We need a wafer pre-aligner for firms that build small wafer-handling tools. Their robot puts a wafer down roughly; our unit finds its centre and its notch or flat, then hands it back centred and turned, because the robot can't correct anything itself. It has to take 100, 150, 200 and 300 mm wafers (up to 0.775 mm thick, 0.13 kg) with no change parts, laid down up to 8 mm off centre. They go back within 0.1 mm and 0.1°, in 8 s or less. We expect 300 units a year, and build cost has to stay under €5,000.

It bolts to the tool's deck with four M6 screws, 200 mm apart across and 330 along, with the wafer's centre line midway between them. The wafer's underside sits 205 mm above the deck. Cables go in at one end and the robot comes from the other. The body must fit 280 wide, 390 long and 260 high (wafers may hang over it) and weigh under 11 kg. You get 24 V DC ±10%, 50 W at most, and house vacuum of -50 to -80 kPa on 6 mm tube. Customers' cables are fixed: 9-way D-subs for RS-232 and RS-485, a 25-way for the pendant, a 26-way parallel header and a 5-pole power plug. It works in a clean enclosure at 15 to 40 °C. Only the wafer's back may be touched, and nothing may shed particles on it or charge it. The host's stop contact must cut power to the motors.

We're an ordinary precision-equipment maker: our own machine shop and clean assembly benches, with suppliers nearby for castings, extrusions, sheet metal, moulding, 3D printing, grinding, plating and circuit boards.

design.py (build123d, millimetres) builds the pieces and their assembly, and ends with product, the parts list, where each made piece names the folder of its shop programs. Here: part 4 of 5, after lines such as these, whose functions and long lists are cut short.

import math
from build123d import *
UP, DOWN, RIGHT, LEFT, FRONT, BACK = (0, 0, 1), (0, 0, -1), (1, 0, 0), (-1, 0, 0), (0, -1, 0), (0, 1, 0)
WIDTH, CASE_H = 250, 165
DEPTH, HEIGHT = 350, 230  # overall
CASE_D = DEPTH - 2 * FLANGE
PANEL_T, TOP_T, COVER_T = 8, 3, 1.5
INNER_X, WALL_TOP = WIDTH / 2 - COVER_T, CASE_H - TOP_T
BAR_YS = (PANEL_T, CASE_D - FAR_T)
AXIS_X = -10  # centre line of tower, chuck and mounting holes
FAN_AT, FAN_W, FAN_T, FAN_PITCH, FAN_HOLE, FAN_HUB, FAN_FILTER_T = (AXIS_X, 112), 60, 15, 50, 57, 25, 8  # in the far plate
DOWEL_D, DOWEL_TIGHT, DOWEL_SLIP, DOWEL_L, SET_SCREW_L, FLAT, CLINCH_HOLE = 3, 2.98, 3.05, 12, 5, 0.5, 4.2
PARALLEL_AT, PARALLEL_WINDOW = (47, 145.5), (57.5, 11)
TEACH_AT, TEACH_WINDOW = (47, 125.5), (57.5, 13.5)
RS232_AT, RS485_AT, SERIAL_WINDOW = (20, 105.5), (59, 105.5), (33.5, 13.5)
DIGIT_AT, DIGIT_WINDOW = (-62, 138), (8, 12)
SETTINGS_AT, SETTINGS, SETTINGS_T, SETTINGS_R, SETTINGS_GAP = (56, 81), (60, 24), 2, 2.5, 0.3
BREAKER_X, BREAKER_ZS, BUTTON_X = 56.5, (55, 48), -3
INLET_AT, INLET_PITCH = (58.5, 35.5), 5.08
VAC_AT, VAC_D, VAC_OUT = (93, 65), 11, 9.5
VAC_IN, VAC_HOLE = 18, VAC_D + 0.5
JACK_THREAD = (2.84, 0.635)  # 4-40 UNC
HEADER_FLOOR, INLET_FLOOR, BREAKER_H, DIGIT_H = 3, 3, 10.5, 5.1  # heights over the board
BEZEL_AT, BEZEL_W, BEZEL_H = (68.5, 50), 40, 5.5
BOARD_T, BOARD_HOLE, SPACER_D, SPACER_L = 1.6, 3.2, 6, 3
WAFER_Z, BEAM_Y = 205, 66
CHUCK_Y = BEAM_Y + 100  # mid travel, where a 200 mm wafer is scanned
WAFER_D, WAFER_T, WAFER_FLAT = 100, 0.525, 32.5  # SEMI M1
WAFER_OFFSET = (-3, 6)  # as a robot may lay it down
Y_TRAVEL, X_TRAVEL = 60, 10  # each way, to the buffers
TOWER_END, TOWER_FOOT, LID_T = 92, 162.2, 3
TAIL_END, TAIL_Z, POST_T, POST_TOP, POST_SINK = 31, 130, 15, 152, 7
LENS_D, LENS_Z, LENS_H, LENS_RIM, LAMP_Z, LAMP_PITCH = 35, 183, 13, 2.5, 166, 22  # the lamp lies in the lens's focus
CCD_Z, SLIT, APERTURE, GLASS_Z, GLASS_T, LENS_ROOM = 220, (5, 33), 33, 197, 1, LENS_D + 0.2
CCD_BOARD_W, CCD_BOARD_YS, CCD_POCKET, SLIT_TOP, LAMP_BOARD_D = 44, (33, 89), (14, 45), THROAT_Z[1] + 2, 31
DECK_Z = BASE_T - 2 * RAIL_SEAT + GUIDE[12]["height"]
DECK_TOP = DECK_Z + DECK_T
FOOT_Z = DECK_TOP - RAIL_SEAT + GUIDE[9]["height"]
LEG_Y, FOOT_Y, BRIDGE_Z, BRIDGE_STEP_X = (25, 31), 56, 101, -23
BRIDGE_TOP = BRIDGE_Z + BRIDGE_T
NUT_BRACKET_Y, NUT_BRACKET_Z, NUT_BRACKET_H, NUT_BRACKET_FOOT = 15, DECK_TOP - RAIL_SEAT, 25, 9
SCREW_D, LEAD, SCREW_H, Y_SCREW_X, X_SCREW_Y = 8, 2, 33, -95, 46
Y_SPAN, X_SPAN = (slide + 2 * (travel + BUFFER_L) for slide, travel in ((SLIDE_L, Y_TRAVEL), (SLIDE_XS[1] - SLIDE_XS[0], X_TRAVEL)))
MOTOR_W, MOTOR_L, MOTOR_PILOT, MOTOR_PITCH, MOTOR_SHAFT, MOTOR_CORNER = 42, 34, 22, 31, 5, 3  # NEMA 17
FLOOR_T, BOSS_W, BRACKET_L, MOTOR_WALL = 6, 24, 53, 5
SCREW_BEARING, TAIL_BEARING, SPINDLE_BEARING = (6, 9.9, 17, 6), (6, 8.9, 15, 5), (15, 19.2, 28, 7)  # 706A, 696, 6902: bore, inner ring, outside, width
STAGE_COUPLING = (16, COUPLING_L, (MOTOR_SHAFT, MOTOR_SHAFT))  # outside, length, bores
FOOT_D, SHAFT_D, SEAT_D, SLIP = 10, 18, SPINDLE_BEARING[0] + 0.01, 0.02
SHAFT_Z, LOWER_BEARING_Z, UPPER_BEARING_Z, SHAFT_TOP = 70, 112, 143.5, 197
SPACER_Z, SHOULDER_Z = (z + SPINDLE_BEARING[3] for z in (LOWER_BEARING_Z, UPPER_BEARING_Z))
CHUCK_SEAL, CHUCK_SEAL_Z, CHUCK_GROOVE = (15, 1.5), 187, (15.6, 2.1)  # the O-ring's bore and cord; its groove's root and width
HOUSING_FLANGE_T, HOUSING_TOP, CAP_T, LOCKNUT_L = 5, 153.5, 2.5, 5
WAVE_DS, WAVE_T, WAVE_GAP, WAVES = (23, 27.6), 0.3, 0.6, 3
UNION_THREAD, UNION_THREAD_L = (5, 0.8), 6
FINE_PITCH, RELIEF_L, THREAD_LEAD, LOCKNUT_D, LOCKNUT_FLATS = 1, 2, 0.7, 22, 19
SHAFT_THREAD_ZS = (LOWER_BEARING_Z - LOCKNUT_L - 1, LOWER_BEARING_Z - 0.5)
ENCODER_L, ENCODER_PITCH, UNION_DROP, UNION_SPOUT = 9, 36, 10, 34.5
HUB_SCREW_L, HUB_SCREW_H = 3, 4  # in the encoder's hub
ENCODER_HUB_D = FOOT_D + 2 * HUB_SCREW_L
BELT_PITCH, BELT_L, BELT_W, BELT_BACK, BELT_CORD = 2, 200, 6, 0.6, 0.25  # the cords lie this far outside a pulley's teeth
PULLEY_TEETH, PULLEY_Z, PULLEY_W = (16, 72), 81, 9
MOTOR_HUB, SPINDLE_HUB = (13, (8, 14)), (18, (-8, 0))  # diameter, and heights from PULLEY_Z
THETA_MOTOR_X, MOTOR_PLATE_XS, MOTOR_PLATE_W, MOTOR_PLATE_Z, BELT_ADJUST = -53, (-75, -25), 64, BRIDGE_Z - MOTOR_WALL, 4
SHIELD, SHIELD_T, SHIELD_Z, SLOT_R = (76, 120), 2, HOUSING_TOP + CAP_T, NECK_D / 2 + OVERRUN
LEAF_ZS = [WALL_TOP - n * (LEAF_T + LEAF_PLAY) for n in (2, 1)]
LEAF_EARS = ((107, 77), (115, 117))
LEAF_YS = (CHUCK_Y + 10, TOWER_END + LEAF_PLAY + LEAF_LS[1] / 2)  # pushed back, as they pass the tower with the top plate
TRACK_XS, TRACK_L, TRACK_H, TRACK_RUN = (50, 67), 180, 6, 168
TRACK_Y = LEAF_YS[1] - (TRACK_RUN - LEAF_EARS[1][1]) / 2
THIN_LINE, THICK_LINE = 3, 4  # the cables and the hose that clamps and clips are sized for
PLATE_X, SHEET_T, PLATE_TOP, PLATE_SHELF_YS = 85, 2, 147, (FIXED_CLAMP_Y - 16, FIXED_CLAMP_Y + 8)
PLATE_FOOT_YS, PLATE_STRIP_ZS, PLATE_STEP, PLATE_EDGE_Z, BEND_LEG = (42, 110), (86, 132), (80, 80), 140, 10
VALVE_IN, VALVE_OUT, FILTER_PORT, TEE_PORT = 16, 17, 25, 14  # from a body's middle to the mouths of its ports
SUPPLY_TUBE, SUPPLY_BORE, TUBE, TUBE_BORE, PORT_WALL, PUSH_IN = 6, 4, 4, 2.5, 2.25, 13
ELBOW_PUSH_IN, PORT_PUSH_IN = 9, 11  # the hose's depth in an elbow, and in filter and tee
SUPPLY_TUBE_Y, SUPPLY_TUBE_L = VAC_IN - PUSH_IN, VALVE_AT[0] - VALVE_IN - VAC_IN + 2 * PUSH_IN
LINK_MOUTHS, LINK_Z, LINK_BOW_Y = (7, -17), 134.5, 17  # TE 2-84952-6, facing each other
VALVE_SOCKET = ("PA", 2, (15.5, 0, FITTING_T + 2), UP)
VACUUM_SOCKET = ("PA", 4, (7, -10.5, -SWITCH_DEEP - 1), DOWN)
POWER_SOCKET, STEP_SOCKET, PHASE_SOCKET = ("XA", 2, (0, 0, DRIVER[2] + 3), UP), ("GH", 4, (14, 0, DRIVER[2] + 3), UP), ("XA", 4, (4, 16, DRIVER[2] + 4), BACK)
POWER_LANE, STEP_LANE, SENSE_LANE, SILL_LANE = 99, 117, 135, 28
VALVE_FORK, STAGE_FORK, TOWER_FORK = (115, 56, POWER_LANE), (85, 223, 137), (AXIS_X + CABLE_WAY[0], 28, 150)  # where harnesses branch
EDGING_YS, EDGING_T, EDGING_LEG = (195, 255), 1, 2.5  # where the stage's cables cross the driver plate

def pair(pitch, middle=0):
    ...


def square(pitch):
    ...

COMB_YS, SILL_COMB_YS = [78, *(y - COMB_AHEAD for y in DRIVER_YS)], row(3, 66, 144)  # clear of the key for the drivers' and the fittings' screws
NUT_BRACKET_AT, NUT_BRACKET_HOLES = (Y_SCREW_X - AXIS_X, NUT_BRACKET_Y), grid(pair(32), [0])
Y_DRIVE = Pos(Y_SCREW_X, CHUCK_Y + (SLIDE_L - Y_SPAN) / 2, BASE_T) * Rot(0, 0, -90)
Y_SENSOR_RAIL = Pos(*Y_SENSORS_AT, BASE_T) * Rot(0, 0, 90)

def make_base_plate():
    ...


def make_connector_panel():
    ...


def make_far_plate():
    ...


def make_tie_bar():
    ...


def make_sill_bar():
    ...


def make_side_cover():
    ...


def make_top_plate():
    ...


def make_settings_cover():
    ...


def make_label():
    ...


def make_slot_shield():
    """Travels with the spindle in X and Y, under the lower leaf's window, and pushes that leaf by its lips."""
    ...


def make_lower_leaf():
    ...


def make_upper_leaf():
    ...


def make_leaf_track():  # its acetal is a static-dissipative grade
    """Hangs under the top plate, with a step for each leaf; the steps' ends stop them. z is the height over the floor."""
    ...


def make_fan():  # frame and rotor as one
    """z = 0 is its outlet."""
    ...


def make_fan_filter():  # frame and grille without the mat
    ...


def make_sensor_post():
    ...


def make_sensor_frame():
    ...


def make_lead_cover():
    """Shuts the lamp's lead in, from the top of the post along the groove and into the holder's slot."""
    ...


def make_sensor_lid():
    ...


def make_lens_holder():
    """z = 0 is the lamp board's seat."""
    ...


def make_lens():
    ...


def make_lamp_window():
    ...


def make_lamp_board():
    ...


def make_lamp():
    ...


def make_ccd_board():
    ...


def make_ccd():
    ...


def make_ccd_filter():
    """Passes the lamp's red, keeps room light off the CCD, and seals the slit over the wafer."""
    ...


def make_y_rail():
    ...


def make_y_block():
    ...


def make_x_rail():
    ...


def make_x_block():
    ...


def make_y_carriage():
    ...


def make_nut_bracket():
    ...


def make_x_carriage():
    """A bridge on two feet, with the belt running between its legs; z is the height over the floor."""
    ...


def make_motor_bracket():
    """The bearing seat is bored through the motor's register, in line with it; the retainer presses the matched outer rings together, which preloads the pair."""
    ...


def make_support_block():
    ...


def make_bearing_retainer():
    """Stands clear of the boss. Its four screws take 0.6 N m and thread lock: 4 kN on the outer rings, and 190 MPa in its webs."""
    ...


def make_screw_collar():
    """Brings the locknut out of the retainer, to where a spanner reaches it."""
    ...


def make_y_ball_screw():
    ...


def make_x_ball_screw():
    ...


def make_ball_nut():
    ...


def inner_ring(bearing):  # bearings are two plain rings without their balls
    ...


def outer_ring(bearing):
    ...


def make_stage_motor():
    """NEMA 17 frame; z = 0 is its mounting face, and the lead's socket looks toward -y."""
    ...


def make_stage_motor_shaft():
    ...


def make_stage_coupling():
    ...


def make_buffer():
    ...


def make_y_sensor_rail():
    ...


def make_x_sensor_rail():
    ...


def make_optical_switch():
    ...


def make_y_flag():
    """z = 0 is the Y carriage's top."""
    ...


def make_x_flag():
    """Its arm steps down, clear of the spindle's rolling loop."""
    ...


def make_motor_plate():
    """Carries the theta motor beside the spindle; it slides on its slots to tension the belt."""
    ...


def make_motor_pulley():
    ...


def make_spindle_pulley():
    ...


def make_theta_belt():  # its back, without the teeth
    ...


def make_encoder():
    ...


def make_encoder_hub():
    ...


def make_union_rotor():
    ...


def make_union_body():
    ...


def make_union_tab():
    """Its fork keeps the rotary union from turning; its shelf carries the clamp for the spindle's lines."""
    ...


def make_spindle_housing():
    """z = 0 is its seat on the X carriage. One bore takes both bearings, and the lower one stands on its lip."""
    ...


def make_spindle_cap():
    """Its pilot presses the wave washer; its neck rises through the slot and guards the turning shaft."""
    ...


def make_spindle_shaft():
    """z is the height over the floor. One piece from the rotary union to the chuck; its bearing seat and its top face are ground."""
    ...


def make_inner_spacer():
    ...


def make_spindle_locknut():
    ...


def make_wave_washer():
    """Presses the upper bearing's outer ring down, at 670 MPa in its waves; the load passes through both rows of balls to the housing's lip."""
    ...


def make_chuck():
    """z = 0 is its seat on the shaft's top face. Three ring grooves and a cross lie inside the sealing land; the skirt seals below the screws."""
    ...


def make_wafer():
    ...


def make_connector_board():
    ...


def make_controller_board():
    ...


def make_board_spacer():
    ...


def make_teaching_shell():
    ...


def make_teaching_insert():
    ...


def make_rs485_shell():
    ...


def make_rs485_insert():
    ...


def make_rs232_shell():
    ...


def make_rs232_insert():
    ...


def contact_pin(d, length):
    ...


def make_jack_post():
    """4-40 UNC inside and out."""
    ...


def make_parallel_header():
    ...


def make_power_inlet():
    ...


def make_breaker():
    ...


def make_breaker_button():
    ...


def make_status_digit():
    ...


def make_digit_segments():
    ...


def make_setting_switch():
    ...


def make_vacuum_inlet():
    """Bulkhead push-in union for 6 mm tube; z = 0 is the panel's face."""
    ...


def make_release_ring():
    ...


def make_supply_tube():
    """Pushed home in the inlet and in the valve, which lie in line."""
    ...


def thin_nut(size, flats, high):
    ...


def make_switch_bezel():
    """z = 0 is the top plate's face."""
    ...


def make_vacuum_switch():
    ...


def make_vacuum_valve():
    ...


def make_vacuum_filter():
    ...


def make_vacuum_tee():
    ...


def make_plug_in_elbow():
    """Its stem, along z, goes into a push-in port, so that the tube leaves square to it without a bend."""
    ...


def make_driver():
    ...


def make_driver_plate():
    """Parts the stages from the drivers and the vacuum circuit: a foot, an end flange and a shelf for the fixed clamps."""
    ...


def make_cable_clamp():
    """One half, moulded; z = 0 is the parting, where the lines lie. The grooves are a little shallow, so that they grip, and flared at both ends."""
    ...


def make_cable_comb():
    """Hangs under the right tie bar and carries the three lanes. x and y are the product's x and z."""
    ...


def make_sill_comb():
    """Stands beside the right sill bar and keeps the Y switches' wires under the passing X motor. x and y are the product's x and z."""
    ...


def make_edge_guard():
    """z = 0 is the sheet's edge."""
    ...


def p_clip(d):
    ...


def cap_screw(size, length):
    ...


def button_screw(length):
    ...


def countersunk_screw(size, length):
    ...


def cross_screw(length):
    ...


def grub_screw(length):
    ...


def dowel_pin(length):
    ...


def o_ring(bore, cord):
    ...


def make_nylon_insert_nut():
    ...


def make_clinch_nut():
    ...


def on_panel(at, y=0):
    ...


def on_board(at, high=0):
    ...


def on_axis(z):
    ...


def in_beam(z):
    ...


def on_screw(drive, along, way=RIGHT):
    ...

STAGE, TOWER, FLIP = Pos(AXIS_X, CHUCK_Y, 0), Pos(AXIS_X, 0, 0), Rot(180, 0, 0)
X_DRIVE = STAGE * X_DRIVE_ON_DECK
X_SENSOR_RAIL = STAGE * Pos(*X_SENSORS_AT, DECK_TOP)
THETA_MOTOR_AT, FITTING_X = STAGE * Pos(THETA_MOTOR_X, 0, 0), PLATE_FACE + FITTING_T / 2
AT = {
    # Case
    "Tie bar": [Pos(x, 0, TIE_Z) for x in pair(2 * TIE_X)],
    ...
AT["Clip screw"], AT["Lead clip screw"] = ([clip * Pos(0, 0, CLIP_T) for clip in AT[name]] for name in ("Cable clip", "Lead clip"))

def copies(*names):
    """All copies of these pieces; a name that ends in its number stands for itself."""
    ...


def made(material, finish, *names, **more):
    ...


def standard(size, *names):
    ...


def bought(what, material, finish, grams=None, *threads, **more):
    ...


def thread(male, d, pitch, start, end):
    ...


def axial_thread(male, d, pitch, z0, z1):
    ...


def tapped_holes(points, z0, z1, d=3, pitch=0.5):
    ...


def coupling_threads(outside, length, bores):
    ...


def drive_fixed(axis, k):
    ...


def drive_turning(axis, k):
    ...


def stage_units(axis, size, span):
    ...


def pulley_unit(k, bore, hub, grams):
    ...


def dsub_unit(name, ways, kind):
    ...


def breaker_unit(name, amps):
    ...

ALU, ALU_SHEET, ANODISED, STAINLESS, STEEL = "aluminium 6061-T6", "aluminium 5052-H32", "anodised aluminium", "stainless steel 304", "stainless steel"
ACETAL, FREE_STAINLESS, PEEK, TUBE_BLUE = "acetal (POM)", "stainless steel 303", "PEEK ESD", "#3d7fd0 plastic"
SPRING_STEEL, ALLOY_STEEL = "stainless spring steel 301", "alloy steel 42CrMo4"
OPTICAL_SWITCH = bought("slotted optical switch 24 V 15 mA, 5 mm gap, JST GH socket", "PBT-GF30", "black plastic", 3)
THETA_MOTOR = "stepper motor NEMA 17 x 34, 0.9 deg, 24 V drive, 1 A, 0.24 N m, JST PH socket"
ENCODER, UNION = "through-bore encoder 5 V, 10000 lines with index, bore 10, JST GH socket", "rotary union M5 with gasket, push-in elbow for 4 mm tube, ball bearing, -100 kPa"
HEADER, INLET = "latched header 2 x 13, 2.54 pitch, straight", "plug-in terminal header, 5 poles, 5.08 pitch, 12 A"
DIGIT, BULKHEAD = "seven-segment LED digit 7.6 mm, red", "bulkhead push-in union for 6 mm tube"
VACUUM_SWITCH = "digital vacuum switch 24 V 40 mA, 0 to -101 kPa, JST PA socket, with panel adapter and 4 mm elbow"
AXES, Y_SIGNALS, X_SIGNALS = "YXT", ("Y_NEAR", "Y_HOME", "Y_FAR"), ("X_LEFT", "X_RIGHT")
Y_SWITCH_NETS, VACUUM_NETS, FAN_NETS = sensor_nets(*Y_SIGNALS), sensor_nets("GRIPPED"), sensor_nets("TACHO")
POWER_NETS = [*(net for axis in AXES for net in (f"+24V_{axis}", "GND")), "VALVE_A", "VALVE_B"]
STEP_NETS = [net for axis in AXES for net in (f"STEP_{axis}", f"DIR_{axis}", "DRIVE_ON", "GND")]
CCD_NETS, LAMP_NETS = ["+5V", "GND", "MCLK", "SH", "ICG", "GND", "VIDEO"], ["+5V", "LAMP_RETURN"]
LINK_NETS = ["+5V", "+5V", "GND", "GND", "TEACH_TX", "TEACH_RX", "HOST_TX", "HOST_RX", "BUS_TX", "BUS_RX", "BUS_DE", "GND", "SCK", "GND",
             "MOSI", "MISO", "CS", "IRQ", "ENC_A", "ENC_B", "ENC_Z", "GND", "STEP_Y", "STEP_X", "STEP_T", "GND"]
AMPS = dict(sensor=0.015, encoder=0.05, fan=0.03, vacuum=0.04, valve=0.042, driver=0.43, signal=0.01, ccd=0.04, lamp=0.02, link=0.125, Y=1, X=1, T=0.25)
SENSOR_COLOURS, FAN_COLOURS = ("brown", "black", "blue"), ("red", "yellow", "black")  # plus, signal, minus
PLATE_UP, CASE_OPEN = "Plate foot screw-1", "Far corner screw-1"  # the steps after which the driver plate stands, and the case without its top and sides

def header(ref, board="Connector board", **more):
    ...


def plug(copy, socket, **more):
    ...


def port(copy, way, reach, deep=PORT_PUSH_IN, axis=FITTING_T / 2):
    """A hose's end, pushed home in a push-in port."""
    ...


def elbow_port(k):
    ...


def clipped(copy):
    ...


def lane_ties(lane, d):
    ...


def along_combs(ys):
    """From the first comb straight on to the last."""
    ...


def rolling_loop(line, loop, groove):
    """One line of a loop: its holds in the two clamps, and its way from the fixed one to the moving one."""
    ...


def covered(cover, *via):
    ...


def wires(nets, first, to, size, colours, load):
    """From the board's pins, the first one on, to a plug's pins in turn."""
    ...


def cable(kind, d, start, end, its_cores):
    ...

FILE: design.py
def power_harness():
    """A twisted pair from its own fuse to each driver, and one to the valve."""
    drivers = {f"driver {axis}": plug(f"Motor driver-{k}", POWER_SOCKET) for k, axis in enumerate(AXES, 1)}
    return {"name": "Power harness", "after": CASE_OPEN,
            "ends": {"board": header("J10"), "valve": plug("Vacuum valve-1", VALVE_SOCKET), **drivers},
            "holds": {**lane_ties(POWER_LANE, 4), "fork": {"at": VALVE_FORK, "along": BACK}},
            "runs": [covered("twisted", "board", 45, "fork", COMB_YS[0] - VALVE_FORK[1], *along_combs(COMB_YS)), covered("twisted", "fork", 44, (113, 68, 80), "valve"),
                     *(covered("twisted", f"comb {k}", 24, end) for k, end in enumerate(drivers, 2))],
            "wires": [*(wire for k, end in enumerate(drivers) for wire in wires(POWER_NETS, 1 + 2 * k, end, "AWG24", ("red", "black"), "driver")),
                      *wires(POWER_NETS, 7, "valve", "AWG24", ("orange", "violet"), "valve")]}


def step_harness():
    """Step, direction and enable to each driver, twisted with their return."""
    drivers = {f"driver {axis}": plug(f"Motor driver-{k}", STEP_SOCKET) for k, axis in enumerate(AXES, 1)}
    return {"name": "Step harness", "after": CASE_OPEN,
            "ends": {"board": header("J11"), **drivers},
            "holds": lane_ties(STEP_LANE, 4),
            "runs": [covered("twisted", "board", 64, *along_combs(COMB_YS)), *(covered("twisted", f"comb {k}", 36, end) for k, end in enumerate(drivers, 2))],
            "wires": [wire for k, end in enumerate(drivers) for wire in wires(STEP_NETS, 1 + 4 * k, end, "AWG26", ("yellow", "green", "white", "black"), "signal")]}


def vacuum_switch_lead():
    """Comes in with the top plate; its slack hangs beside the deck's loop, and bears the plate being lifted by 40."""
    return {"name": "Vacuum switch lead", "after": "Vacuum switch-1",
            "ends": {"board": header("J9", after="Top screw-1"), "switch": plug("Vacuum switch-1", VACUUM_SOCKET)},
            "runs": [covered("twisted", "board", 65, (90, 30, 136), (80, 33, 120), "switch")],
            "wires": [[net, f"board.{k}", f"switch.{pin}", f"AWG26 {colour}", AMPS["vacuum"]] for k, (net, pin, colour) in enumerate(zip(VACUUM_NETS, "124", SENSOR_COLOURS), 1)]}


def tower_harness():
    """CCD and lamp: down the cable way, through the clip on the post, and by slack loops to the controller board. The video has a screen of its own."""
    x, y, _ = TOWER_FORK
    dab = {"by": "glue", "on": "Lens holder-1", "at": (x, BEAM_Y - 14, LAMP_Z + 1.6), "along": FRONT}  # takes the pull off the solder joints
    return {"name": "Tower harness", "after": "CCD board screw-1",
            "ends": {"board": header("J2", "Controller board", after=CASE_OPEN), "lamp drive": header("J3", "Controller board", after=CASE_OPEN),
                     "ccd": header("J1", "CCD board"), "lamp": header("J1", "Lamp board", out=(0, -1, 0.5), after="Lamp LED-1")},
            "holds": {"fork": {"at": TOWER_FORK, "along": DOWN}, "clip": clipped("Cable clip-5"), "dab": {**dab, "after": "Lamp board screw-1"}},
            "runs": [covered("twisted", "ccd", 79, (x, y, CCD_Z - 8), "fork"), covered("twisted", "lamp", 5.4, "dab", 39, (x, TAIL_END, LAMP_Z), "fork"), covered("sleeve", "fork", 58, "clip"),
                     covered("twisted", "clip", 88, (-62, 36, 90), (-84, 38, 112), "board"), covered("twisted", "clip", 75, (-62, 28, 84), (-84, 30, 98), "lamp drive")],
            "wires": [*wires(CCD_NETS, 1, "ccd", "AWG28 PTFE", ("red", "black", "yellow", "green", "blue"), "ccd"),
                      ["+5V", "lamp drive.1", "lamp.1", "AWG28 PTFE orange", AMPS["lamp"]], ["LAMP_RETURN>RETURN", "lamp drive.2", "lamp.2", "AWG28 PTFE white", AMPS["lamp"]]],
            "cables": [cable("coax", 1.2, "board", "ccd", [["VIDEO", "7", "7", "white", AMPS["signal"]], ["GND", "6", "6", "screen", AMPS["signal"]]])]}


def link_cable():
    """Bowed between the boards, so that neither pulls on it. It meets the two sockets in opposite order."""
    alike, ways = "both ends alike: it works either way round", len(LINK_NETS)
    return {"name": "Link cable", "after": "@controller board",
            "ends": {"board": header("J6", keyed=alike), "controller": header("J1", "Controller board", keyed=alike)},
            "runs": [["board", 21.5, (sum(LINK_MOUTHS) / 2, LINK_BOW_Y, LINK_Z), "controller"]],
            "cables": [{"kind": f"FFC {ways}-way 1.0 pitch", "from": "board", "to": "controller",
                        "cores": [[net, str(k + 1), str(ways - k), "white", AMPS["link" if net in ("+5V", "GND") else "signal"]] for k, net in enumerate(LINK_NETS)]}]}


def hose(name, after, start, end, *via, holds=()):
    return {"name": name, "after": after, "ends": {"start": start, "end": end}, "holds": dict(holds), "runs": [["start", *via, "end"]],
            "cables": [{"kind": f"PU hose {TUBE}x{TUBE_BORE}", "d": TUBE, "from": "start", "to": "end"}]}


def straight_hose(name, after, start, end):
    """Between ports that lie in line; it goes in as they are brought together."""
    return hose(name, after, start, end, round((end["at"] - start["at"]).length))


def hoses():
    clamps, loop = rolling_loop("hose", "spindle", 2)
    mouths = [end["at"] + end["out"] * (ELBOW_PUSH_IN + TUBE) for end in (elbow_port(5), elbow_port(4))]
    return [
        straight_hose("Valve hose", "Plug-in elbow-3", elbow_port(2), elbow_port(3)),
        straight_hose("Filter hose", "Vacuum tee-1", port("Vacuum filter-1", BACK, FILTER_PORT), port("Vacuum tee-1", FRONT, TEE_PORT)),
        hose("Switch hose", "Top screw-1", elbow_port(5), elbow_port(4), 98, mouths[0], (FITTING_X, 54, 96), mouths[1]),
        hose("Chuck hose", "Cable clamp-1", {**port("Vacuum tee-1", RIGHT, TEE_PORT), "after": PLATE_UP}, elbow_port(1),
             61, "clip", 104, (80, 190, 148), (62, 198, 150), (44, 190, 148), *loop, 22, holds={"clip": clipped("Cable clip-4"), **clamps}),
    ]


if __name__ == "__main__":
    m3x8, m3x10, m3x16, m4x16 = cap_screw(3, 8), cap_screw(3, 10), cap_screw(3, 16), cap_screw(4, 16)
    flush_m25x8, flush_m3x8, flush_m3x14 = countersunk_screw(2.5, 8), countersunk_screw(3, 8), countersunk_screw(3, 14)
    button, set_screw, dowel, clinch_nut = button_screw(6), grub_screw(SET_SCREW_L), dowel_pin(DOWEL_L), make_clinch_nut()
    m3x14, m3x20, m4x14 = cap_screw(3, 14), cap_screw(3, 20), cap_screw(4, 14)
    tie_bar, sill_bar, side_cover, label = make_tie_bar(), make_sill_bar(), make_side_cover(), make_label()
    y_rail, y_block, x_rail, x_block = make_y_rail(), make_y_block(), make_x_rail(), make_x_block()
    motor_bracket, support_block, retainer, collar = make_motor_bracket(), make_support_block(), make_bearing_retainer(), make_screw_collar()
    motor, motor_shaft, coupling, ball_nut = make_stage_motor(), make_stage_motor_shaft(), make_stage_coupling(), make_ball_nut()
    locknut, buffer, optical_switch, cable_clamp = thin_nut(6, 10, 3), make_buffer(), make_optical_switch(), make_cable_clamp()
    screw_inner, screw_outer = inner_ring(SCREW_BEARING), outer_ring(SCREW_BEARING)
    tail_inner, tail_outer = inner_ring(TAIL_BEARING), outer_ring(TAIL_BEARING)
    spindle_inner, spindle_outer = inner_ring(SPINDLE_BEARING), outer_ring(SPINDLE_BEARING)
    spacer, jack_post, setting_switch, driver = make_board_spacer(), make_jack_post(), make_setting_switch(), make_driver()
    rs232_pin, header_pin, inlet_pin = contact_pin(1, 5), contact_pin(0.7, 6), contact_pin(1.1, 8.5)
    breaker, breaker_button, cross_m3x8, cross_m3x10 = make_breaker(), make_breaker_button(), cross_screw(8), cross_screw(10)
    comb, sill_comb, leaf_track, track_nut = make_cable_comb(), make_sill_comb(), make_leaf_track(), make_nylon_insert_nut()
    clip, lead_clip, elbow = p_clip(THICK_LINE), p_clip(THIN_LINE), make_plug_in_elbow()

    assembly = Compound(children=[
        Location() * make_base_plate(),  # Base plate-1
        on_panel((0, 0)) * make_connector_panel(),  # Connector panel-1
        Plane((0, CASE_D, 0), x_dir=LEFT, z_dir=BACK).location * make_far_plate(),  # Far plate-1
        Pos(0, 0, WALL_TOP) * make_top_plate(),  # Top plate-1
        on_panel(SETTINGS_AT) * make_settings_cover(),  # Settings cover-1
        *[place * tie_bar for place in AT["Tie bar"]],  # Tie bar
        *[place * sill_bar for place in AT["Sill bar"]],  # Sill bar
        *[place * side_cover for place in AT["Side cover"]],  # Side cover
        *[place * label for place in AT["Label"]],  # Label
        *[place * m3x10 for place in AT["Panel corner screw"]],  # Panel corner screw
        *[place * m3x10 for place in AT["Far corner screw"]],  # Far corner screw
        *[place * m3x10 for place in AT["Panel foot screw"]],  # Panel foot screw
        *[place * m3x10 for place in AT["Far foot screw"]],  # Far foot screw
        *[place * m3x16 for place in AT["Sill screw"]],  # Sill screw
        *[place * button for place in AT["Left cover screw"]],  # Left cover screw
        *[place * button for place in AT["Right cover screw"]],  # Right cover screw
        *[place * flush_m3x8 for place in AT["Top screw"]],  # Top screw
        *[place * cross_m3x8 for place in AT["Settings screw"]],  # Settings screw
        on_axis(SHIELD_Z) * make_slot_shield(),  # Slot shield-1
        Pos(AXIS_X, LEAF_YS[0], LEAF_ZS[0]) * make_lower_leaf(),  # Lower leaf-1
        Pos(AXIS_X, LEAF_YS[1], LEAF_ZS[1]) * make_upper_leaf(),  # Upper leaf-1
        *[place * leaf_track for place in AT["Leaf track"]],  # Leaf track
        *[place * flush_m3x14 for place in AT["Track screw"]],  # Track screw
        *[place * track_nut for place in AT["Track nut"]],  # Track nut
        on_panel(FAN_AT, BAR_YS[1]) * make_fan(),  # Fan-1
        on_panel(FAN_AT, CASE_D) * FLIP * make_fan_filter(),  # Fan filter-1
        *[place * m3x20 for place in AT["Fan screw"]],  # Fan screw
        *[place * m3x14 for place in AT["Fan filter screw"]],  # Fan filter screw

        TOWER * make_sensor_post(),  # Sensor post-1
        TOWER * make_sensor_frame(),  # Sensor frame-1
        TOWER * make_lead_cover(),  # Lead cover-1
        TOWER * Pos(0, 0, HEIGHT - LID_T) * make_sensor_lid(),  # Sensor lid-1
        in_beam(LAMP_Z) * make_lens_holder(),  # Lens holder-1
        in_beam(LENS_Z) * make_lens(),  # Lens-1
        in_beam(LAMP_Z - BOARD_T) * make_lamp_board(),  # Lamp board-1
        in_beam(LAMP_Z) * make_lamp(),  # Lamp LED-1
        in_beam(GLASS_Z) * make_lamp_window(),  # Lamp window-1
        TOWER * Pos(0, 0, CCD_Z) * make_ccd_board(),  # CCD board-1
        in_beam(CCD_Z) * make_ccd(),  # Line CCD-1
        in_beam(SLIT_TOP) * make_ccd_filter(),  # CCD filter-1
        *[place * m4x16 for place in AT["Post screw"]],  # Post screw
        *[place * m4x16 for place in AT["Frame screw"]],  # Frame screw
        *[place * dowel for place in AT["Post dowel"]],  # Post dowel
        *[place * dowel for place in AT["Frame dowel"]],  # Frame dowel
        *[place * flush_m25x8 for place in AT["Lid screw"]],  # Lid screw
        *[place * button for place in AT["CCD board screw"]],  # CCD board screw
        *[place * button for place in AT["Lamp board screw"]],  # Lamp board screw
        *[place * button for place in AT["Lead cover screw"]],  # Lead cover screw
        *[place * set_screw for place in AT["Holder screw"]],  # Holder screw

        on_axis(DECK_Z) * make_y_carriage(),  # Y carriage-1
        STAGE * Pos(*NUT_BRACKET_AT, NUT_BRACKET_Z) * make_nut_bracket(),  # Nut bracket-1
        on_screw(Y_DRIVE, 0) * make_y_ball_screw(),  # Y ball screw-1
        *[place * motor for place in AT["Y motor"]],  # Y motor
        on_screw(Y_DRIVE, BRACKET_L, LEFT) * motor_shaft,  # Y motor shaft-1
        Y_SENSOR_RAIL * make_y_sensor_rail(),  # Y sensor rail-1
        *[place * optical_switch for place in AT["Y home switch"]],  # Y home switch
        on_axis(DECK_TOP) * make_y_flag(),  # Y flag-1
        *[place * y_rail for place in AT["Y rail"]],  # Y rail
        *[place * y_block for place in AT["Y guide block"]],  # Y guide block
        *[place * ball_nut for place in AT["Y ball nut"]],  # Y ball nut
        *[place * screw_inner for place in AT["Y bearing inner ring"]],  # Y bearing inner ring
        *[place * screw_outer for place in AT["Y bearing outer ring"]],  # Y bearing outer ring
        *[place * tail_inner for place in AT["Y tail bearing inner ring"]],  # Y tail bearing inner ring
        *[place * tail_outer for place in AT["Y tail bearing outer ring"]],  # Y tail bearing outer ring
        *[place * optical_switch for place in AT["Y limit switch"]],  # Y limit switch
        *[place * m3x8 for place in AT["Y rail screw"]],  # Y rail screw
        *[place * m3x8 for place in AT["Y carriage screw"]],  # Y carriage screw
        *[place * m3x20 for place in AT["Y retainer screw"]],  # Y retainer screw
        *[place * m3x8 for place in AT["Y motor screw"]],  # Y motor screw
        *[place * m3x10 for place in AT["Y nut screw"]],  # Y nut screw
        *[place * m3x10 for place in AT["Y sensor rail screw"]],  # Y sensor rail screw
        *[place * m4x14 for place in AT["Y bracket screw"]],  # Y bracket screw
        *[place * m4x16 for place in AT["Nut bracket screw"]],  # Nut bracket screw
        *[place * dowel for place in AT["Y bracket dowel"]],  # Y bracket dowel
        *[place * set_screw for place in AT["Y coupling screw"]],  # Y coupling screw
        *[place * button for place in AT["Y switch screw"]],  # Y switch screw
        *[place * button for place in AT["Y flag screw"]],  # Y flag screw

        STAGE * make_x_carriage(),  # X carriage-1
        on_screw(X_DRIVE, 0) * make_x_ball_screw(),  # X ball screw-1
        *[place * motor for place in AT["X motor"]],  # X motor
        on_screw(X_DRIVE, BRACKET_L, LEFT) * motor_shaft,  # X motor shaft-1
        X_SENSOR_RAIL * make_x_sensor_rail(),  # X sensor rail-1
        STAGE * on_panel((0, 0), -LEG_Y[1]) * make_x_flag(),  # X flag-1
        *[place * x_rail for place in AT["X rail"]],  # X rail
        *[place * x_block for place in AT["X guide block"]],  # X guide block
        *[place * ball_nut for place in AT["X ball nut"]],  # X ball nut
        *[place * screw_inner for place in AT["X bearing inner ring"]],  # X bearing inner ring
        *[place * screw_outer for place in AT["X bearing outer ring"]],  # X bearing outer ring
        *[place * tail_inner for place in AT["X tail bearing inner ring"]],  # X tail bearing inner ring
        *[place * tail_outer for place in AT["X tail bearing outer ring"]],  # X tail bearing outer ring
        *[place * optical_switch for place in AT["X limit switch"]],  # X limit switch
        *[place * m3x8 for place in AT["X rail screw"]],  # X rail screw
        *[place * m3x8 for place in AT["X carriage screw"]],  # X carriage screw
        *[place * m3x20 for place in AT["X retainer screw"]],  # X retainer screw
        *[place * m3x8 for place in AT["X motor screw"]],  # X motor screw
        *[place * m3x10 for place in AT["X nut screw"]],  # X nut screw
        *[place * m3x10 for place in AT["X sensor rail screw"]],  # X sensor rail screw
        *[place * m4x14 for place in AT["X bracket screw"]],  # X bracket screw
        *[place * dowel for place in AT["X bracket dowel"]],  # X bracket dowel
        *[place * set_screw for place in AT["X coupling screw"]],  # X coupling screw
        *[place * button for place in AT["X switch screw"]],  # X switch screw
        *[place * button for place in AT["X flag screw"]],  # X flag screw

        *[place * motor_bracket for place in AT["Motor bracket"]],  # Motor bracket
        *[place * support_block for place in AT["Support block"]],  # Support block
        *[place * retainer for place in AT["Bearing retainer"]],  # Bearing retainer
        *[place * collar for place in AT["Screw collar"]],  # Screw collar
        *[place * locknut for place in AT["Screw locknut"]],  # Screw locknut
        *[place * coupling for place in AT["Stage coupling"]],  # Stage coupling
        *[place * buffer for place in AT["Buffer"]],  # Buffer

        on_axis(MOTOR_PLATE_Z) * make_motor_plate(),  # Motor plate-1
        *[place * motor for place in AT["Theta motor"]],  # Theta motor
        THETA_MOTOR_AT * Pos(0, 0, BRIDGE_Z) * FLIP * motor_shaft,  # Theta motor shaft-1
        THETA_MOTOR_AT * Pos(0, 0, PULLEY_Z) * make_motor_pulley(),  # Motor pulley-1
        on_axis(PULLEY_Z) * make_spindle_pulley(),  # Spindle pulley-1
        on_axis(PULLEY_Z + PULLEY_W / 2) * make_theta_belt(),  # Theta belt-1
        *[place * make_encoder() for place in AT["Encoder"]],  # Encoder
        on_axis(BRIDGE_Z - ENCODER_L) * make_encoder_hub(),  # Encoder hub-1
        on_axis(SHAFT_Z) * make_union_rotor(),  # Union rotor-1
        on_axis(SHAFT_Z) * make_union_body(),  # Union body-1
        STAGE * make_union_tab(),  # Union tab-1
        on_axis(BRIDGE_TOP) * make_spindle_housing(),  # Spindle housing-1
        on_axis(HOUSING_TOP) * make_spindle_cap(),  # Spindle cap-1
        STAGE * make_spindle_shaft(),  # Spindle shaft-1
        on_axis(SPACER_Z) * make_inner_spacer(),  # Inner spacer-1
        on_axis(LOWER_BEARING_Z - LOCKNUT_L) * make_spindle_locknut(),  # Spindle locknut-1
        on_axis(SHOULDER_Z + WAVE_GAP) * FLIP * make_wave_washer(),  # Wave washer-1
        on_axis(SHAFT_TOP) * make_chuck(),  # Chuck-1
        STAGE * Pos(*WAFER_OFFSET, WAFER_Z) * make_wafer(),  # Wafer-1
        *[place * spindle_inner for place in AT["Spindle bearing inner ring"]],  # Spindle bearing inner ring
        *[place * spindle_outer for place in AT["Spindle bearing outer ring"]],  # Spindle bearing outer ring
        on_axis(CHUCK_SEAL_Z) * o_ring(*CHUCK_SEAL),  # Chuck O-ring-1
        *[place * m3x8 for place in AT["Theta motor screw"]],  # Theta motor screw
        *[place * m3x10 for place in AT["Housing screw"]],  # Housing screw
        *[place * cross_m3x10 for place in AT["Spindle cap screw"]],  # Spindle cap screw
        *[place * button for place in AT["Encoder screw"]],  # Encoder screw
        *[place * grub_screw(HUB_SCREW_L) for place in AT["Encoder hub screw"]],  # Encoder hub screw
        *[place * button for place in AT["Tab screw"]],  # Tab screw
        *[place * m3x10 for place in AT["Motor plate screw"]],  # Motor plate screw
        *[place * set_screw for place in AT["Pulley screw"]],  # Pulley screw
        *[place * m3x8 for place in AT["Chuck screw"]],  # Chuck screw

        on_board((0, 0), -BOARD_T) * make_connector_board(),  # Connector board-1
        on_board((0, 0), -BOARD_T) * make_controller_board(),  # Controller board-1
        on_board(PARALLEL_AT) * make_parallel_header(),  # Parallel header-1
        on_board(TEACH_AT) * make_teaching_shell(),  # Teaching shell-1
        on_board(TEACH_AT) * make_teaching_insert(),  # Teaching insert-1
        on_board(RS232_AT) * make_rs232_shell(),  # RS232 shell-1
        on_board(RS232_AT) * make_rs232_insert(),  # RS232 insert-1
        on_board(RS485_AT) * make_rs485_shell(),  # RS485 shell-1
        on_board(RS485_AT) * make_rs485_insert(),  # RS485 insert-1
        on_board(INLET_AT) * make_power_inlet(),  # Power inlet-1
        on_board((BREAKER_X, BREAKER_ZS[0])) * breaker,  # Logic breaker-1
        on_board((BREAKER_X, BREAKER_ZS[1])) * breaker,  # Drive breaker-1
        on_board((BREAKER_X + BUTTON_X, BREAKER_ZS[0]), BREAKER_H) * breaker_button,  # Logic breaker button-1
        on_board((BREAKER_X + BUTTON_X, BREAKER_ZS[1]), BREAKER_H) * breaker_button,  # Drive breaker button-1
        on_board(DIGIT_AT) * make_status_digit(),  # Status digit-1
        on_board(DIGIT_AT, DIGIT_H) * make_digit_segments(),  # Digit segments-1
        on_panel(VAC_AT) * make_vacuum_inlet(),  # Vacuum inlet-1
        on_panel(VAC_AT, -VAC_OUT) * make_release_ring(),  # Release ring-1
        on_panel(VAC_AT, PANEL_T + 3) * thin_nut(VAC_D, 14, 3),  # Inlet nut-1
        on_panel(VAC_AT, SUPPLY_TUBE_Y + SUPPLY_TUBE_L) * make_supply_tube(),  # Supply tube-1
        *[place * jack_post for place in AT["Jack post"]],  # Jack post
        *[place * rs232_pin for place in AT["RS232 pin"]],  # RS232 pin
        *[place * header_pin for place in AT["Header pin"]],  # Header pin
        *[place * inlet_pin for place in AT["Inlet pin"]],  # Inlet pin
        *[place * setting_switch for place in AT["Setting switch"]],  # Setting switch
        *[place * spacer for place in AT["Board spacer"]],  # Board spacer
        *[place * m3x8 for place in AT["Board screw"]],  # Board screw

        Pos(*BEZEL_AT, CASE_H) * make_switch_bezel(),  # Switch bezel-1
        *[place * make_vacuum_switch() for place in AT["Vacuum switch"]],  # Vacuum switch
        Location() * make_driver_plate(),  # Driver plate-1
        Pos(PLATE_X + SHEET_T / 2, 0, PLATE_STRIP_ZS[1]) * make_edge_guard(),  # Edge guard-1
        *[place * make_vacuum_valve() for place in AT["Vacuum valve"]],  # Vacuum valve
        *[place * make_vacuum_filter() for place in AT["Vacuum filter"]],  # Vacuum filter
        *[place * make_vacuum_tee() for place in AT["Vacuum tee"]],  # Vacuum tee
        *[place * driver for place in AT["Motor driver"]],  # Motor driver
        *[place * cable_clamp for place in AT["Cable clamp"]],  # Cable clamp
        *[place * clinch_nut for place in AT["Plate clinch nut"]],  # Plate clinch nut
        *[place * clinch_nut for place in AT["End clinch nut"]],  # End clinch nut
        *[place * clinch_nut for place in AT["Shelf clinch nut"]],  # Shelf clinch nut
        *[place * clinch_nut for place in AT["Tab clinch nut"]],  # Tab clinch nut
        *[place * button for place in AT["Driver screw"]],  # Driver screw
        *[place * m3x8 for place in AT["Plate foot screw"]],  # Plate foot screw
        *[place * m3x8 for place in AT["Plate end screw"]],  # Plate end screw
        *[place * m3x16 for place in AT["Fitting screw"]],  # Fitting screw
        *[place * m3x14 for place in AT["X clamp screw"]],  # X clamp screw
        *[place * m3x16 for place in AT["Y clamp screw"]],  # Y clamp screw
        *[place * m3x14 for place in AT["Fixed clamp screw"]],  # Fixed clamp screw
        *[place * comb for place in AT["Cable comb"]],  # Cable comb
        *[place * m3x10 for place in AT["Comb screw"]],  # Comb screw
        *[place * sill_comb for place in AT["Sill comb"]],  # Sill comb
        *[place * m3x8 for place in AT["Sill comb screw"]],  # Sill comb screw
        *[place * clip for place in AT["Cable clip"]],  # Cable clip
        *[place * button for place in AT["Clip screw"]],  # Clip screw
        *[place * lead_clip for place in AT["Lead clip"]],  # Lead clip
        *[place * button for place in AT["Lead clip screw"]],  # Lead clip screw

        *[place * elbow for place in AT["Plug-in elbow"]],  # Plug-in elbow
    ])

    scan_in = CHUCK_Y - BEAM_Y - WAFER_D / 2
    leaf_ranges = [pair(TRACK_RUN - ear, TRACK_Y - y) for (_, ear), y in zip(LEAF_EARS, LEAF_YS)]
    product = {
        "name": "Wafer pre-aligner, 100 to 300 mm",
        "yearly": 300,
        "pieces": {
            **made(ALU, ANODISED, "Base plate", "Connector panel", "Far plate", "Top plate", "Settings cover", "Tie bar", "Sill bar",
                   "Sensor post", "Sensor frame", "Sensor lid", "Y carriage", "Nut bracket", "X carriage", "Motor bracket", "Support block",
                   "Y sensor rail", "X sensor rail", "Spindle housing", "Spindle cap", "Motor plate"),
            **made(ALLOY_STEEL, "nickel", "Bearing retainer"),
            **made(ALU, "black anodised aluminium", "Lens holder"),
            **made(ALU, "aluminium", "Board spacer"),
            **made(ALU_SHEET, ANODISED, "Side cover", "Slot shield"),
            **made(ALU_SHEET, "aluminium", "Driver plate"),
            **made(STAINLESS, STEEL, "Lower leaf", "Upper leaf", "Lead cover", "Y flag", "X flag", "Union tab"),
            **made(FREE_STAINLESS, STEEL, "Screw collar", "Inner spacer"),
            **made(FREE_STAINLESS, STEEL, "Spindle shaft", threads=[axial_thread(True, SPINDLE_BEARING[0], FINE_PITCH, *SHAFT_THREAD_ZS),
                                                                    axial_thread(False, *UNION_THREAD, SHAFT_Z, SHAFT_Z + UNION_THREAD_L)]),
            **made(FREE_STAINLESS, STEEL, "Spindle locknut", threads=[axial_thread(False, SPINDLE_BEARING[0], FINE_PITCH, 0, LOCKNUT_L)]),
            **made(ACETAL, "white plastic", "Cable clamp", "Cable comb", "Sill comb", "Leaf track"),
            **made(PEEK, "black plastic", "Chuck"),
            **made("PET", "#d3d6e0 plastic", "Label"),
            **made("FR4", "#16301f plastic", "Connector board", "Controller board", "CCD board", "Lamp board"),

            **stage_units("Y", 12, Y_SPAN),
            **stage_units("X", 9, X_SPAN),
            "Wafer": bought("silicon wafer 100 mm with flat, SEMI M1", "silicon", "#59606e plastic", 9.6, prop=True),
            "Y home switch": OPTICAL_SWITCH,
            "Stage coupling": bought("slit coupling 16 x 20, bores 5 and 5", "aluminium", "aluminium", 9, *coupling_threads(*STAGE_COUPLING)),
            "Buffer": bought("urethane buffer 8 x 6, 90 Shore A, with M3 stud", "rubber PU", "#c98a2b rubber", 1, axial_thread(True, 3, 0.5, 0, -5)),
            "Theta motor": bought(THETA_MOTOR, "steel", "black paint", 212, *tapped_holes(square(MOTOR_PITCH), 0, -4.5)),
            "Theta motor shaft": bought(THETA_MOTOR, "steel", "steel", 8),
            "Motor pulley": pulley_unit(0, MOTOR_SHAFT, MOTOR_HUB, 3),
            "Spindle pulley": pulley_unit(1, FOOT_D, SPINDLE_HUB, 40),
            "Theta belt": bought(f"timing belt 2GT, {BELT_L} long, {BELT_W} wide, antistatic urethane", "rubber PU", "black rubber", 1.5),
            "Fan": bought("axial fan 60 x 15, 24 V 0.7 W, ball bearings, 25 m3/h in free air, sleeved three-core lead with tacho", "PBT-GF30", "black plastic", 35),
            "Fan filter": bought("filter cassette for a 60 mm fan, electret mat behind a finger guard", "PA6", "black plastic", 12),
            "Encoder": bought(ENCODER, "PBT-GF30", "dark grey plastic", 12),
            "Encoder hub": bought(ENCODER, "aluminium", "aluminium", 3, thread(False, 3, 0.5, *[(d / 2, 0, HUB_SCREW_H) for d in (ENCODER_HUB_D, FOOT_D)])),
            "Union rotor": bought(UNION, "brass", "nickel", 3, axial_thread(True, 5, 0.8, 0, 4)),
            "Union body": bought(UNION, "PBT-GF30", "light grey plastic", 7),
            "Spindle bearing inner ring": {"bought": "BEARING 6902"},
            "Spindle bearing outer ring": {"bought": "BEARING 6902"},
            "Chuck O-ring": {"bought": "ORING 15x1.5", "material": "rubber FKM"},
            "Wave washer": bought("wave washer for a 28 mm bearing, 1.3 high when free, 21 N at 0.6", SPRING_STEEL, STEEL, 0.5, flexible=True),
            "Lens": bought("aspheric condenser lens, 35 across, focal length 25", "glass", "clear", 19),
            "Lamp window": bought("cover glass, 35 across, 1 thick", "glass", "clear", 2.4),
            "CCD filter": bought("red long-pass filter glass, 610 nm, 12 x 40 x 1", "glass", "clear", 1.2),
            "Lamp LED": bought("point-source LED 1206, red 650 nm, 20 mA", "epoxy", "red plastic"),
            "Line CCD": bought("linear CCD 5 V, 3648 pixels of 8 um, DIP-22", "ceramic", "dark grey plastic", 4),
            **dsub_unit("Teaching", 25, "socket"),
            **dsub_unit("RS232", 9, "plug"),
            **dsub_unit("RS485", 9, "socket"),
            "RS232 pin": bought("D-sub 9-way plug, straight, for boards", "brass", "tin"),
            "Jack post": bought("D-sub jack post 4-40", "brass", "nickel", 1, axial_thread(True, *JACK_THREAD, 0, -5)),
            "Parallel header": bought(HEADER, "PBT-GF30", "#b4b2ac plastic", 7),
            "Header pin": bought(HEADER, "brass", "gold"),
            "Power inlet": bought(INLET, "PA6", "#c9d1c0 plastic", 3),
            "Inlet pin": bought(INLET, "brass", "tin"),
            **breaker_unit("Logic breaker", 1),
            **breaker_unit("Drive breaker", 5),
            "Status digit": bought(DIGIT, "PBT-GF30", "black plastic", 1),
            "Digit segments": bought(DIGIT, "epoxy", "#7a1c26 plastic", 0.01),
            "Setting switch": bought("DIP switch, 8 ways, surface mount", "PBT-GF30", "blue plastic", 1.5),
            "Vacuum inlet": bought(BULKHEAD, "brass", "nickel", 17, axial_thread(True, VAC_D, 0.75, 0, -VAC_IN)),
            "Release ring": bought(BULKHEAD, ACETAL, "light grey plastic", 0.2),
            "Inlet nut": bought("bulkhead nut M11 x 0.75", "brass", "nickel", 2, axial_thread(False, VAC_D, 0.75, 0, 3)),
            "Supply tube": bought(f"polyurethane tube {SUPPLY_TUBE} x {SUPPLY_BORE}, cut to {SUPPLY_TUBE_L}", "rubber PU", TUBE_BLUE, 0.8),
            "Switch bezel": bought(VACUUM_SWITCH, ACETAL, "dark grey plastic", 10),
            "Vacuum switch": bought(VACUUM_SWITCH, "PBT-GF30", "light grey plastic", 45),
            "Vacuum valve": bought("three-port latching solenoid valve for vacuum, 24 V 1 W, push-in 6 and 4, JST PA socket", "PBT-GF30", "light grey plastic", 30),
            "Vacuum filter": bought("vacuum line filter 5 um, 10 L/min, push-in 4", "PC", "white plastic", 10),
            "Vacuum tee": bought("push-in union tee for 4 mm tube", "PBT-GF30", "light grey plastic", 5),
            "Edge guard": bought(f"adhesive-lined grommet edging for {SHEET_T} mm sheet, cut to {EDGING_YS[1] - EDGING_YS[0]}", "PA6", "white plastic", 0.6),
            "Cable clip": bought("nylon P-clip for 4 mm cable", "PA6", "white plastic", 0.3),
            "Lead clip": bought("nylon P-clip for 3 mm cable", "PA6", "white plastic", 0.3),
            "Plug-in elbow": bought("miniature plug-in elbow, 4 mm stem, for 4 mm tube", "PBT-GF30", "light grey plastic", 1.5),
            "Motor driver": bought("microstep driver module 24 V 1.5 A, to 128 microsteps, JST XA and GH sockets", "aluminium", "dark grey paint", 45),

            **standard("ISO4762 M3x8", "Y rail screw", "Y carriage screw", "Y motor screw", "X rail screw", "X carriage screw",
                       "X motor screw", "Theta motor screw", "Chuck screw", "Board screw", "Plate foot screw", "Plate end screw", "Sill comb screw"),
            **standard("ISO4762 M3x10", "Panel corner screw", "Far corner screw", "Panel foot screw", "Far foot screw", "Y nut screw",
                       "Y sensor rail screw", "X nut screw", "X sensor rail screw", "Housing screw", "Motor plate screw", "Comb screw"),
            **standard("ISO4762 M3x14", "X clamp screw", "Fixed clamp screw", "Fan filter screw"),
            **standard("ISO4762 M3x16", "Sill screw", "Fitting screw", "Y clamp screw"),
            **standard("ISO4762 M3x20", "Y retainer screw", "X retainer screw", "Fan screw"),
            **standard("ISO4762 M4x14", "Y bracket screw", "X bracket screw"),
            **standard("ISO4762 M4x16", "Post screw", "Frame screw", "Nut bracket screw"),
            **standard("ISO7380 M3x6", "Left cover screw", "Right cover screw", "CCD board screw", "Lamp board screw", "Y switch screw", "Y flag screw",
                       "X switch screw", "X flag screw", "Encoder screw", "Tab screw", "Driver screw", "Clip screw", "Lead clip screw", "Lead cover screw"),
            **{name: bought(f"countersunk screw with cross recess, ISO 7046 M3 x {length}", STAINLESS, STEEL, length / 20, axial_thread(True, 3, 0.5, -1.5, -length))
               for name, length in (("Settings screw", 8), ("Spindle cap screw", 10))},
            **standard("ISO10642 M2.5x8", "Lid screw"),
            **standard("ISO10642 M3x8", "Top screw"),
            **standard("ISO10642 M3x14", "Track screw"),
            **standard("ISO10511 M3", "Track nut"),
            **standard("ISO4026 M3x3", "Encoder hub screw"),
            **standard("ISO4026 M3x5", "Holder screw", "Y coupling screw", "X coupling screw", "Pulley screw"),
            **standard("ISO2338 3x12", "Post dowel", "Frame dowel", "Y bracket dowel", "X bracket dowel"),
            **standard("ISO4035 M6x0.75", "Screw locknut"),
            **standard("CLINCH M3", "Plate clinch nut", "End clinch nut", "Shelf clinch nut"),
            "Tab clinch nut": bought("CLINCH M3", "stainless steel 17-4PH", STEEL),  # the hardened kind, for stainless sheet to 90 HRB
        },
        "bodies": {
            "frame": copies("Base plate"),
            "y carriage": copies("Y carriage", "Y guide block", "Y carriage screw", "Nut bracket", "Nut bracket screw", "Y ball nut", "Y nut screw",
                                 "Y flag", "Y flag screw", "X rail", "X rail screw", "X sensor rail", "X sensor rail screw", "X limit switch",
                                 "X switch screw", "Cable clamp-3", "Cable clamp-4", "Y clamp screw") + drive_fixed("X", 2),
            "x carriage": copies("X carriage", "X guide block", "X carriage screw", "X ball nut", "X nut screw", "X flag", "X flag screw",
                                 "Motor plate", "Motor plate screw", "Theta motor", "Theta motor screw", "Theta belt", "Lead clip-1", "Lead clip screw-1",
                                 "Encoder", "Encoder screw", "Union body", "Plug-in elbow-1", "Union tab", "Tab screw", "Tab clinch nut",
                                 "Cable clamp-1", "Cable clamp-2", "X clamp screw", "Spindle housing", "Housing screw", "Wave washer",
                                 "Spindle bearing outer ring", "Spindle cap", "Spindle cap screw", "Slot shield"),
            "spindle": copies("Spindle shaft", "Chuck", "Chuck screw", "Chuck O-ring", "Spindle bearing inner ring", "Inner spacer", "Spindle locknut",
                              "Spindle pulley", "Pulley screw-2", "Encoder hub", "Encoder hub screw", "Union rotor", "Wafer"),
            "theta rotor": copies("Theta motor shaft", "Motor pulley", "Pulley screw-1"),
            "y screw": drive_turning("Y", 1),
            "x screw": drive_turning("X", 2),
            "lower leaf": copies("Lower leaf"),
            "upper leaf": copies("Upper leaf"),
        },
        "joins": [
            *[[copy, "Connector panel-1", "glue"] for copy in copies("Label")],
            ["Lens-1", "Lens holder-1", "glue"], ["Lamp window-1", "Sensor frame-1", "glue"], ["CCD filter-1", "Sensor frame-1", "glue"],
            ["Edge guard-1", "Driver plate-1", "glue"],
            *[[copy, "Base plate-1", "press"] for copy in copies("Post dowel", "Y bracket dowel")],
            *[[copy, "Y carriage-1", "press"] for copy in copies("X bracket dowel")],
            *[[copy, "Sensor post-1", "press"] for copy in copies("Frame dowel")],
            *[[copy, "Driver plate-1", "press"] for copy in copies("Plate clinch nut", "End clinch nut", "Shelf clinch nut")],
            *[[copy, "Union tab-1", "press"] for copy in copies("Tab clinch nut")],
            # Bearing seats are ground to a light press; the ball screws' seats have their nominal size here
            *[[copy, "Spindle shaft-1", "press"] for copy in copies("Spindle bearing inner ring")],
            *[[copy, f"{axis} ball screw-1", "press"] for axis in "YX" for copy in copies(f"{axis} bearing inner ring", f"{axis} tail bearing inner ring")],
            # A push-in port's collet and seal grip the elbow's stem all round
            *[[*ends, "press"] for ends in zip(copies("Plug-in elbow"), copies("Union body", "Vacuum valve", "Vacuum filter", "Vacuum switch", "Vacuum tee"))],
            # This glue is removable thread lock, on the nuts and set screws that turn and reverse and on the retainers' screws
            ["Spindle locknut-1", "Spindle shaft-1", "glue"], ["Pulley screw-1", "Motor pulley-1", "glue"], ["Pulley screw-2", "Spindle pulley-1", "glue"],
            ["Encoder hub screw-1", "Encoder hub-1", "glue"],
            *[[f"Screw locknut-{k}", f"{axis} ball screw-1", "glue"] for k, axis in enumerate("YX", 1)],
            *[[copy, f"Stage coupling-{k}", "glue"] for k, axis in enumerate("YX", 1) for copy in copies(f"{axis} coupling screw")],
            *[[copy, f"Bearing retainer-{k}", "glue"] for k, axis in enumerate("YX", 1) for copy in copies(f"{axis} retainer screw")],
            *[[copy, "Connector board-1", "solder"] for copy in copies("Parallel header", "Teaching insert", "RS232 insert", "RS485 insert", "Power inlet",
                                                                       "Logic breaker", "Drive breaker", "Setting switch")],
            ["Status digit-1", "Controller board-1", "solder"], ["Line CCD-1", "CCD board-1", "solder"], ["Lamp LED-1", "Lamp board-1", "solder"],
            ["Switch bezel-1", "Top plate-1", "snap"],
            ["Wafer-1", "Chuck-1", "rests"],  # while it moves, vacuum holds it with 83 N
        ],
        "joints": [
            {"name": "y axis", "type": "slide", "on": "frame", "moves": "y carriage", "at": (AXIS_X, CHUCK_Y, DECK_Z), "axis": BACK, "range": pair(2 * Y_TRAVEL)},
            {"name": "x axis", "type": "slide", "on": "y carriage", "moves": "x carriage", "at": (AXIS_X, CHUCK_Y, FOOT_Z), "axis": RIGHT, "range": pair(2 * X_TRAVEL)},
            {"name": "theta", "type": "hinge", "on": "x carriage", "moves": "spindle", "at": (AXIS_X, CHUCK_Y, UPPER_BEARING_Z), "axis": UP},
            {"name": "y screw", "type": "hinge", "on": "frame", "moves": "y screw", "at": on_screw(Y_DRIVE, 0).position, "axis": BACK},
            {"name": "x screw", "type": "hinge", "on": "y carriage", "moves": "x screw", "at": on_screw(X_DRIVE, 0).position, "axis": RIGHT},
            {"name": "theta rotor", "type": "hinge", "on": "x carriage", "moves": "theta rotor", "at": (AXIS_X + THETA_MOTOR_X, CHUCK_Y, BRIDGE_Z), "axis": UP},
            {"name": "lower leaf", "type": "slide", "on": "frame", "moves": "lower leaf", "at": (AXIS_X, LEAF_YS[0], LEAF_ZS[0]), "axis": BACK, "range": leaf_ranges[0]},
            {"name": "upper leaf", "type": "slide", "on": "frame", "moves": "upper leaf", "at": (AXIS_X, LEAF_YS[1], LEAF_ZS[1]), "axis": BACK, "range": leaf_ranges[1]},
        ],
        "couples": [
            {"follows": "y screw", "drive": "y axis", "ratio": -360 / LEAD, "between": ["Y ball screw-1", "Y ball nut-1"], "unit": True},
            {"follows": "x screw", "drive": "x axis", "ratio": -360 / LEAD, "between": ["X ball screw-1", "X ball nut-1"], "unit": True},
            {"follows": "theta rotor", "drive": "theta", "between": ["Motor pulley-1", "Spindle pulley-1"], "belt": "Theta belt-1"},
        ],
        # The shield's ends push the lower leaf's lips, and those the upper leaf's; a leaf weighs 1 N and slides on acetal.
        "followers": [
            {"joint": "lower leaf", "between": ["Lower leaf-1", "Slot shield-1"], "pushed": True},
            {"joint": "upper leaf", "between": ["Upper leaf-1", "Lower leaf-1"], "pushed": True},
        ],
        "stops": [
            {"joint": "y axis", "at": -Y_TRAVEL, "between": ["Y carriage-1", "Buffer-1"]},
            {"joint": "y axis", "at": Y_TRAVEL, "between": ["Y carriage-1", "Buffer-3"]},
            {"joint": "x axis", "at": X_TRAVEL, "between": ["X carriage-1", "Buffer-5"]},
            {"joint": "x axis", "at": -X_TRAVEL, "between": ["X carriage-1", "Buffer-7"]},
            *[{"joint": "lower leaf", "at": end, "between": ["Lower leaf-1", "Leaf track-1"]} for end in leaf_ranges[0]],
            *[{"joint": "upper leaf", "at": end, "between": ["Upper leaf-1", "Leaf track-1"]} for end in leaf_ranges[1]],
        ],
        # Slides: 0.1 N m at 1200 rpm (0.2 at low speed) through a lead of 2 at 90%; a 706A bears about 1000 N of thrust.
        # Stalled at the chuck, they put 90 and 78 N m on guides that bear 280 and 150. Y stops going toward the tower when the whole CCD is dark.
        # Theta: 0.04 N m at 270 rpm (0.05 at low speed) through 16 : 72 at 90%. A 300 mm wafer is 19 times the rotor's inertia,
        # asks 0.04 N m to reach 60 rpm in 0.25 s, and would slip at 0.25.
        # At the CCD's 270 lines a second, such a wafer is scanned at 20 rpm, and its notch once more, slowly.
        "drives": [
            {"joint": "y axis", "by": ["Y motor-1", "Y motor shaft-1"], "rated": 280, "peak": 560, "speed": 40, "brake": False},
            {"joint": "x axis", "by": ["X motor-1", "X motor shaft-1"], "rated": 280, "peak": 560, "speed": 40, "brake": False},
            {"joint": "theta", "by": ["Theta motor-1", "Theta motor shaft-1"], "rated": 0.15, "peak": 0.2, "speed": 360, "brake": False},
        ],
        "tools": [{"on": "Chuck-1", "at": (AXIS_X, CHUCK_Y, WAFER_Z), "payload_kg": 0.13}],
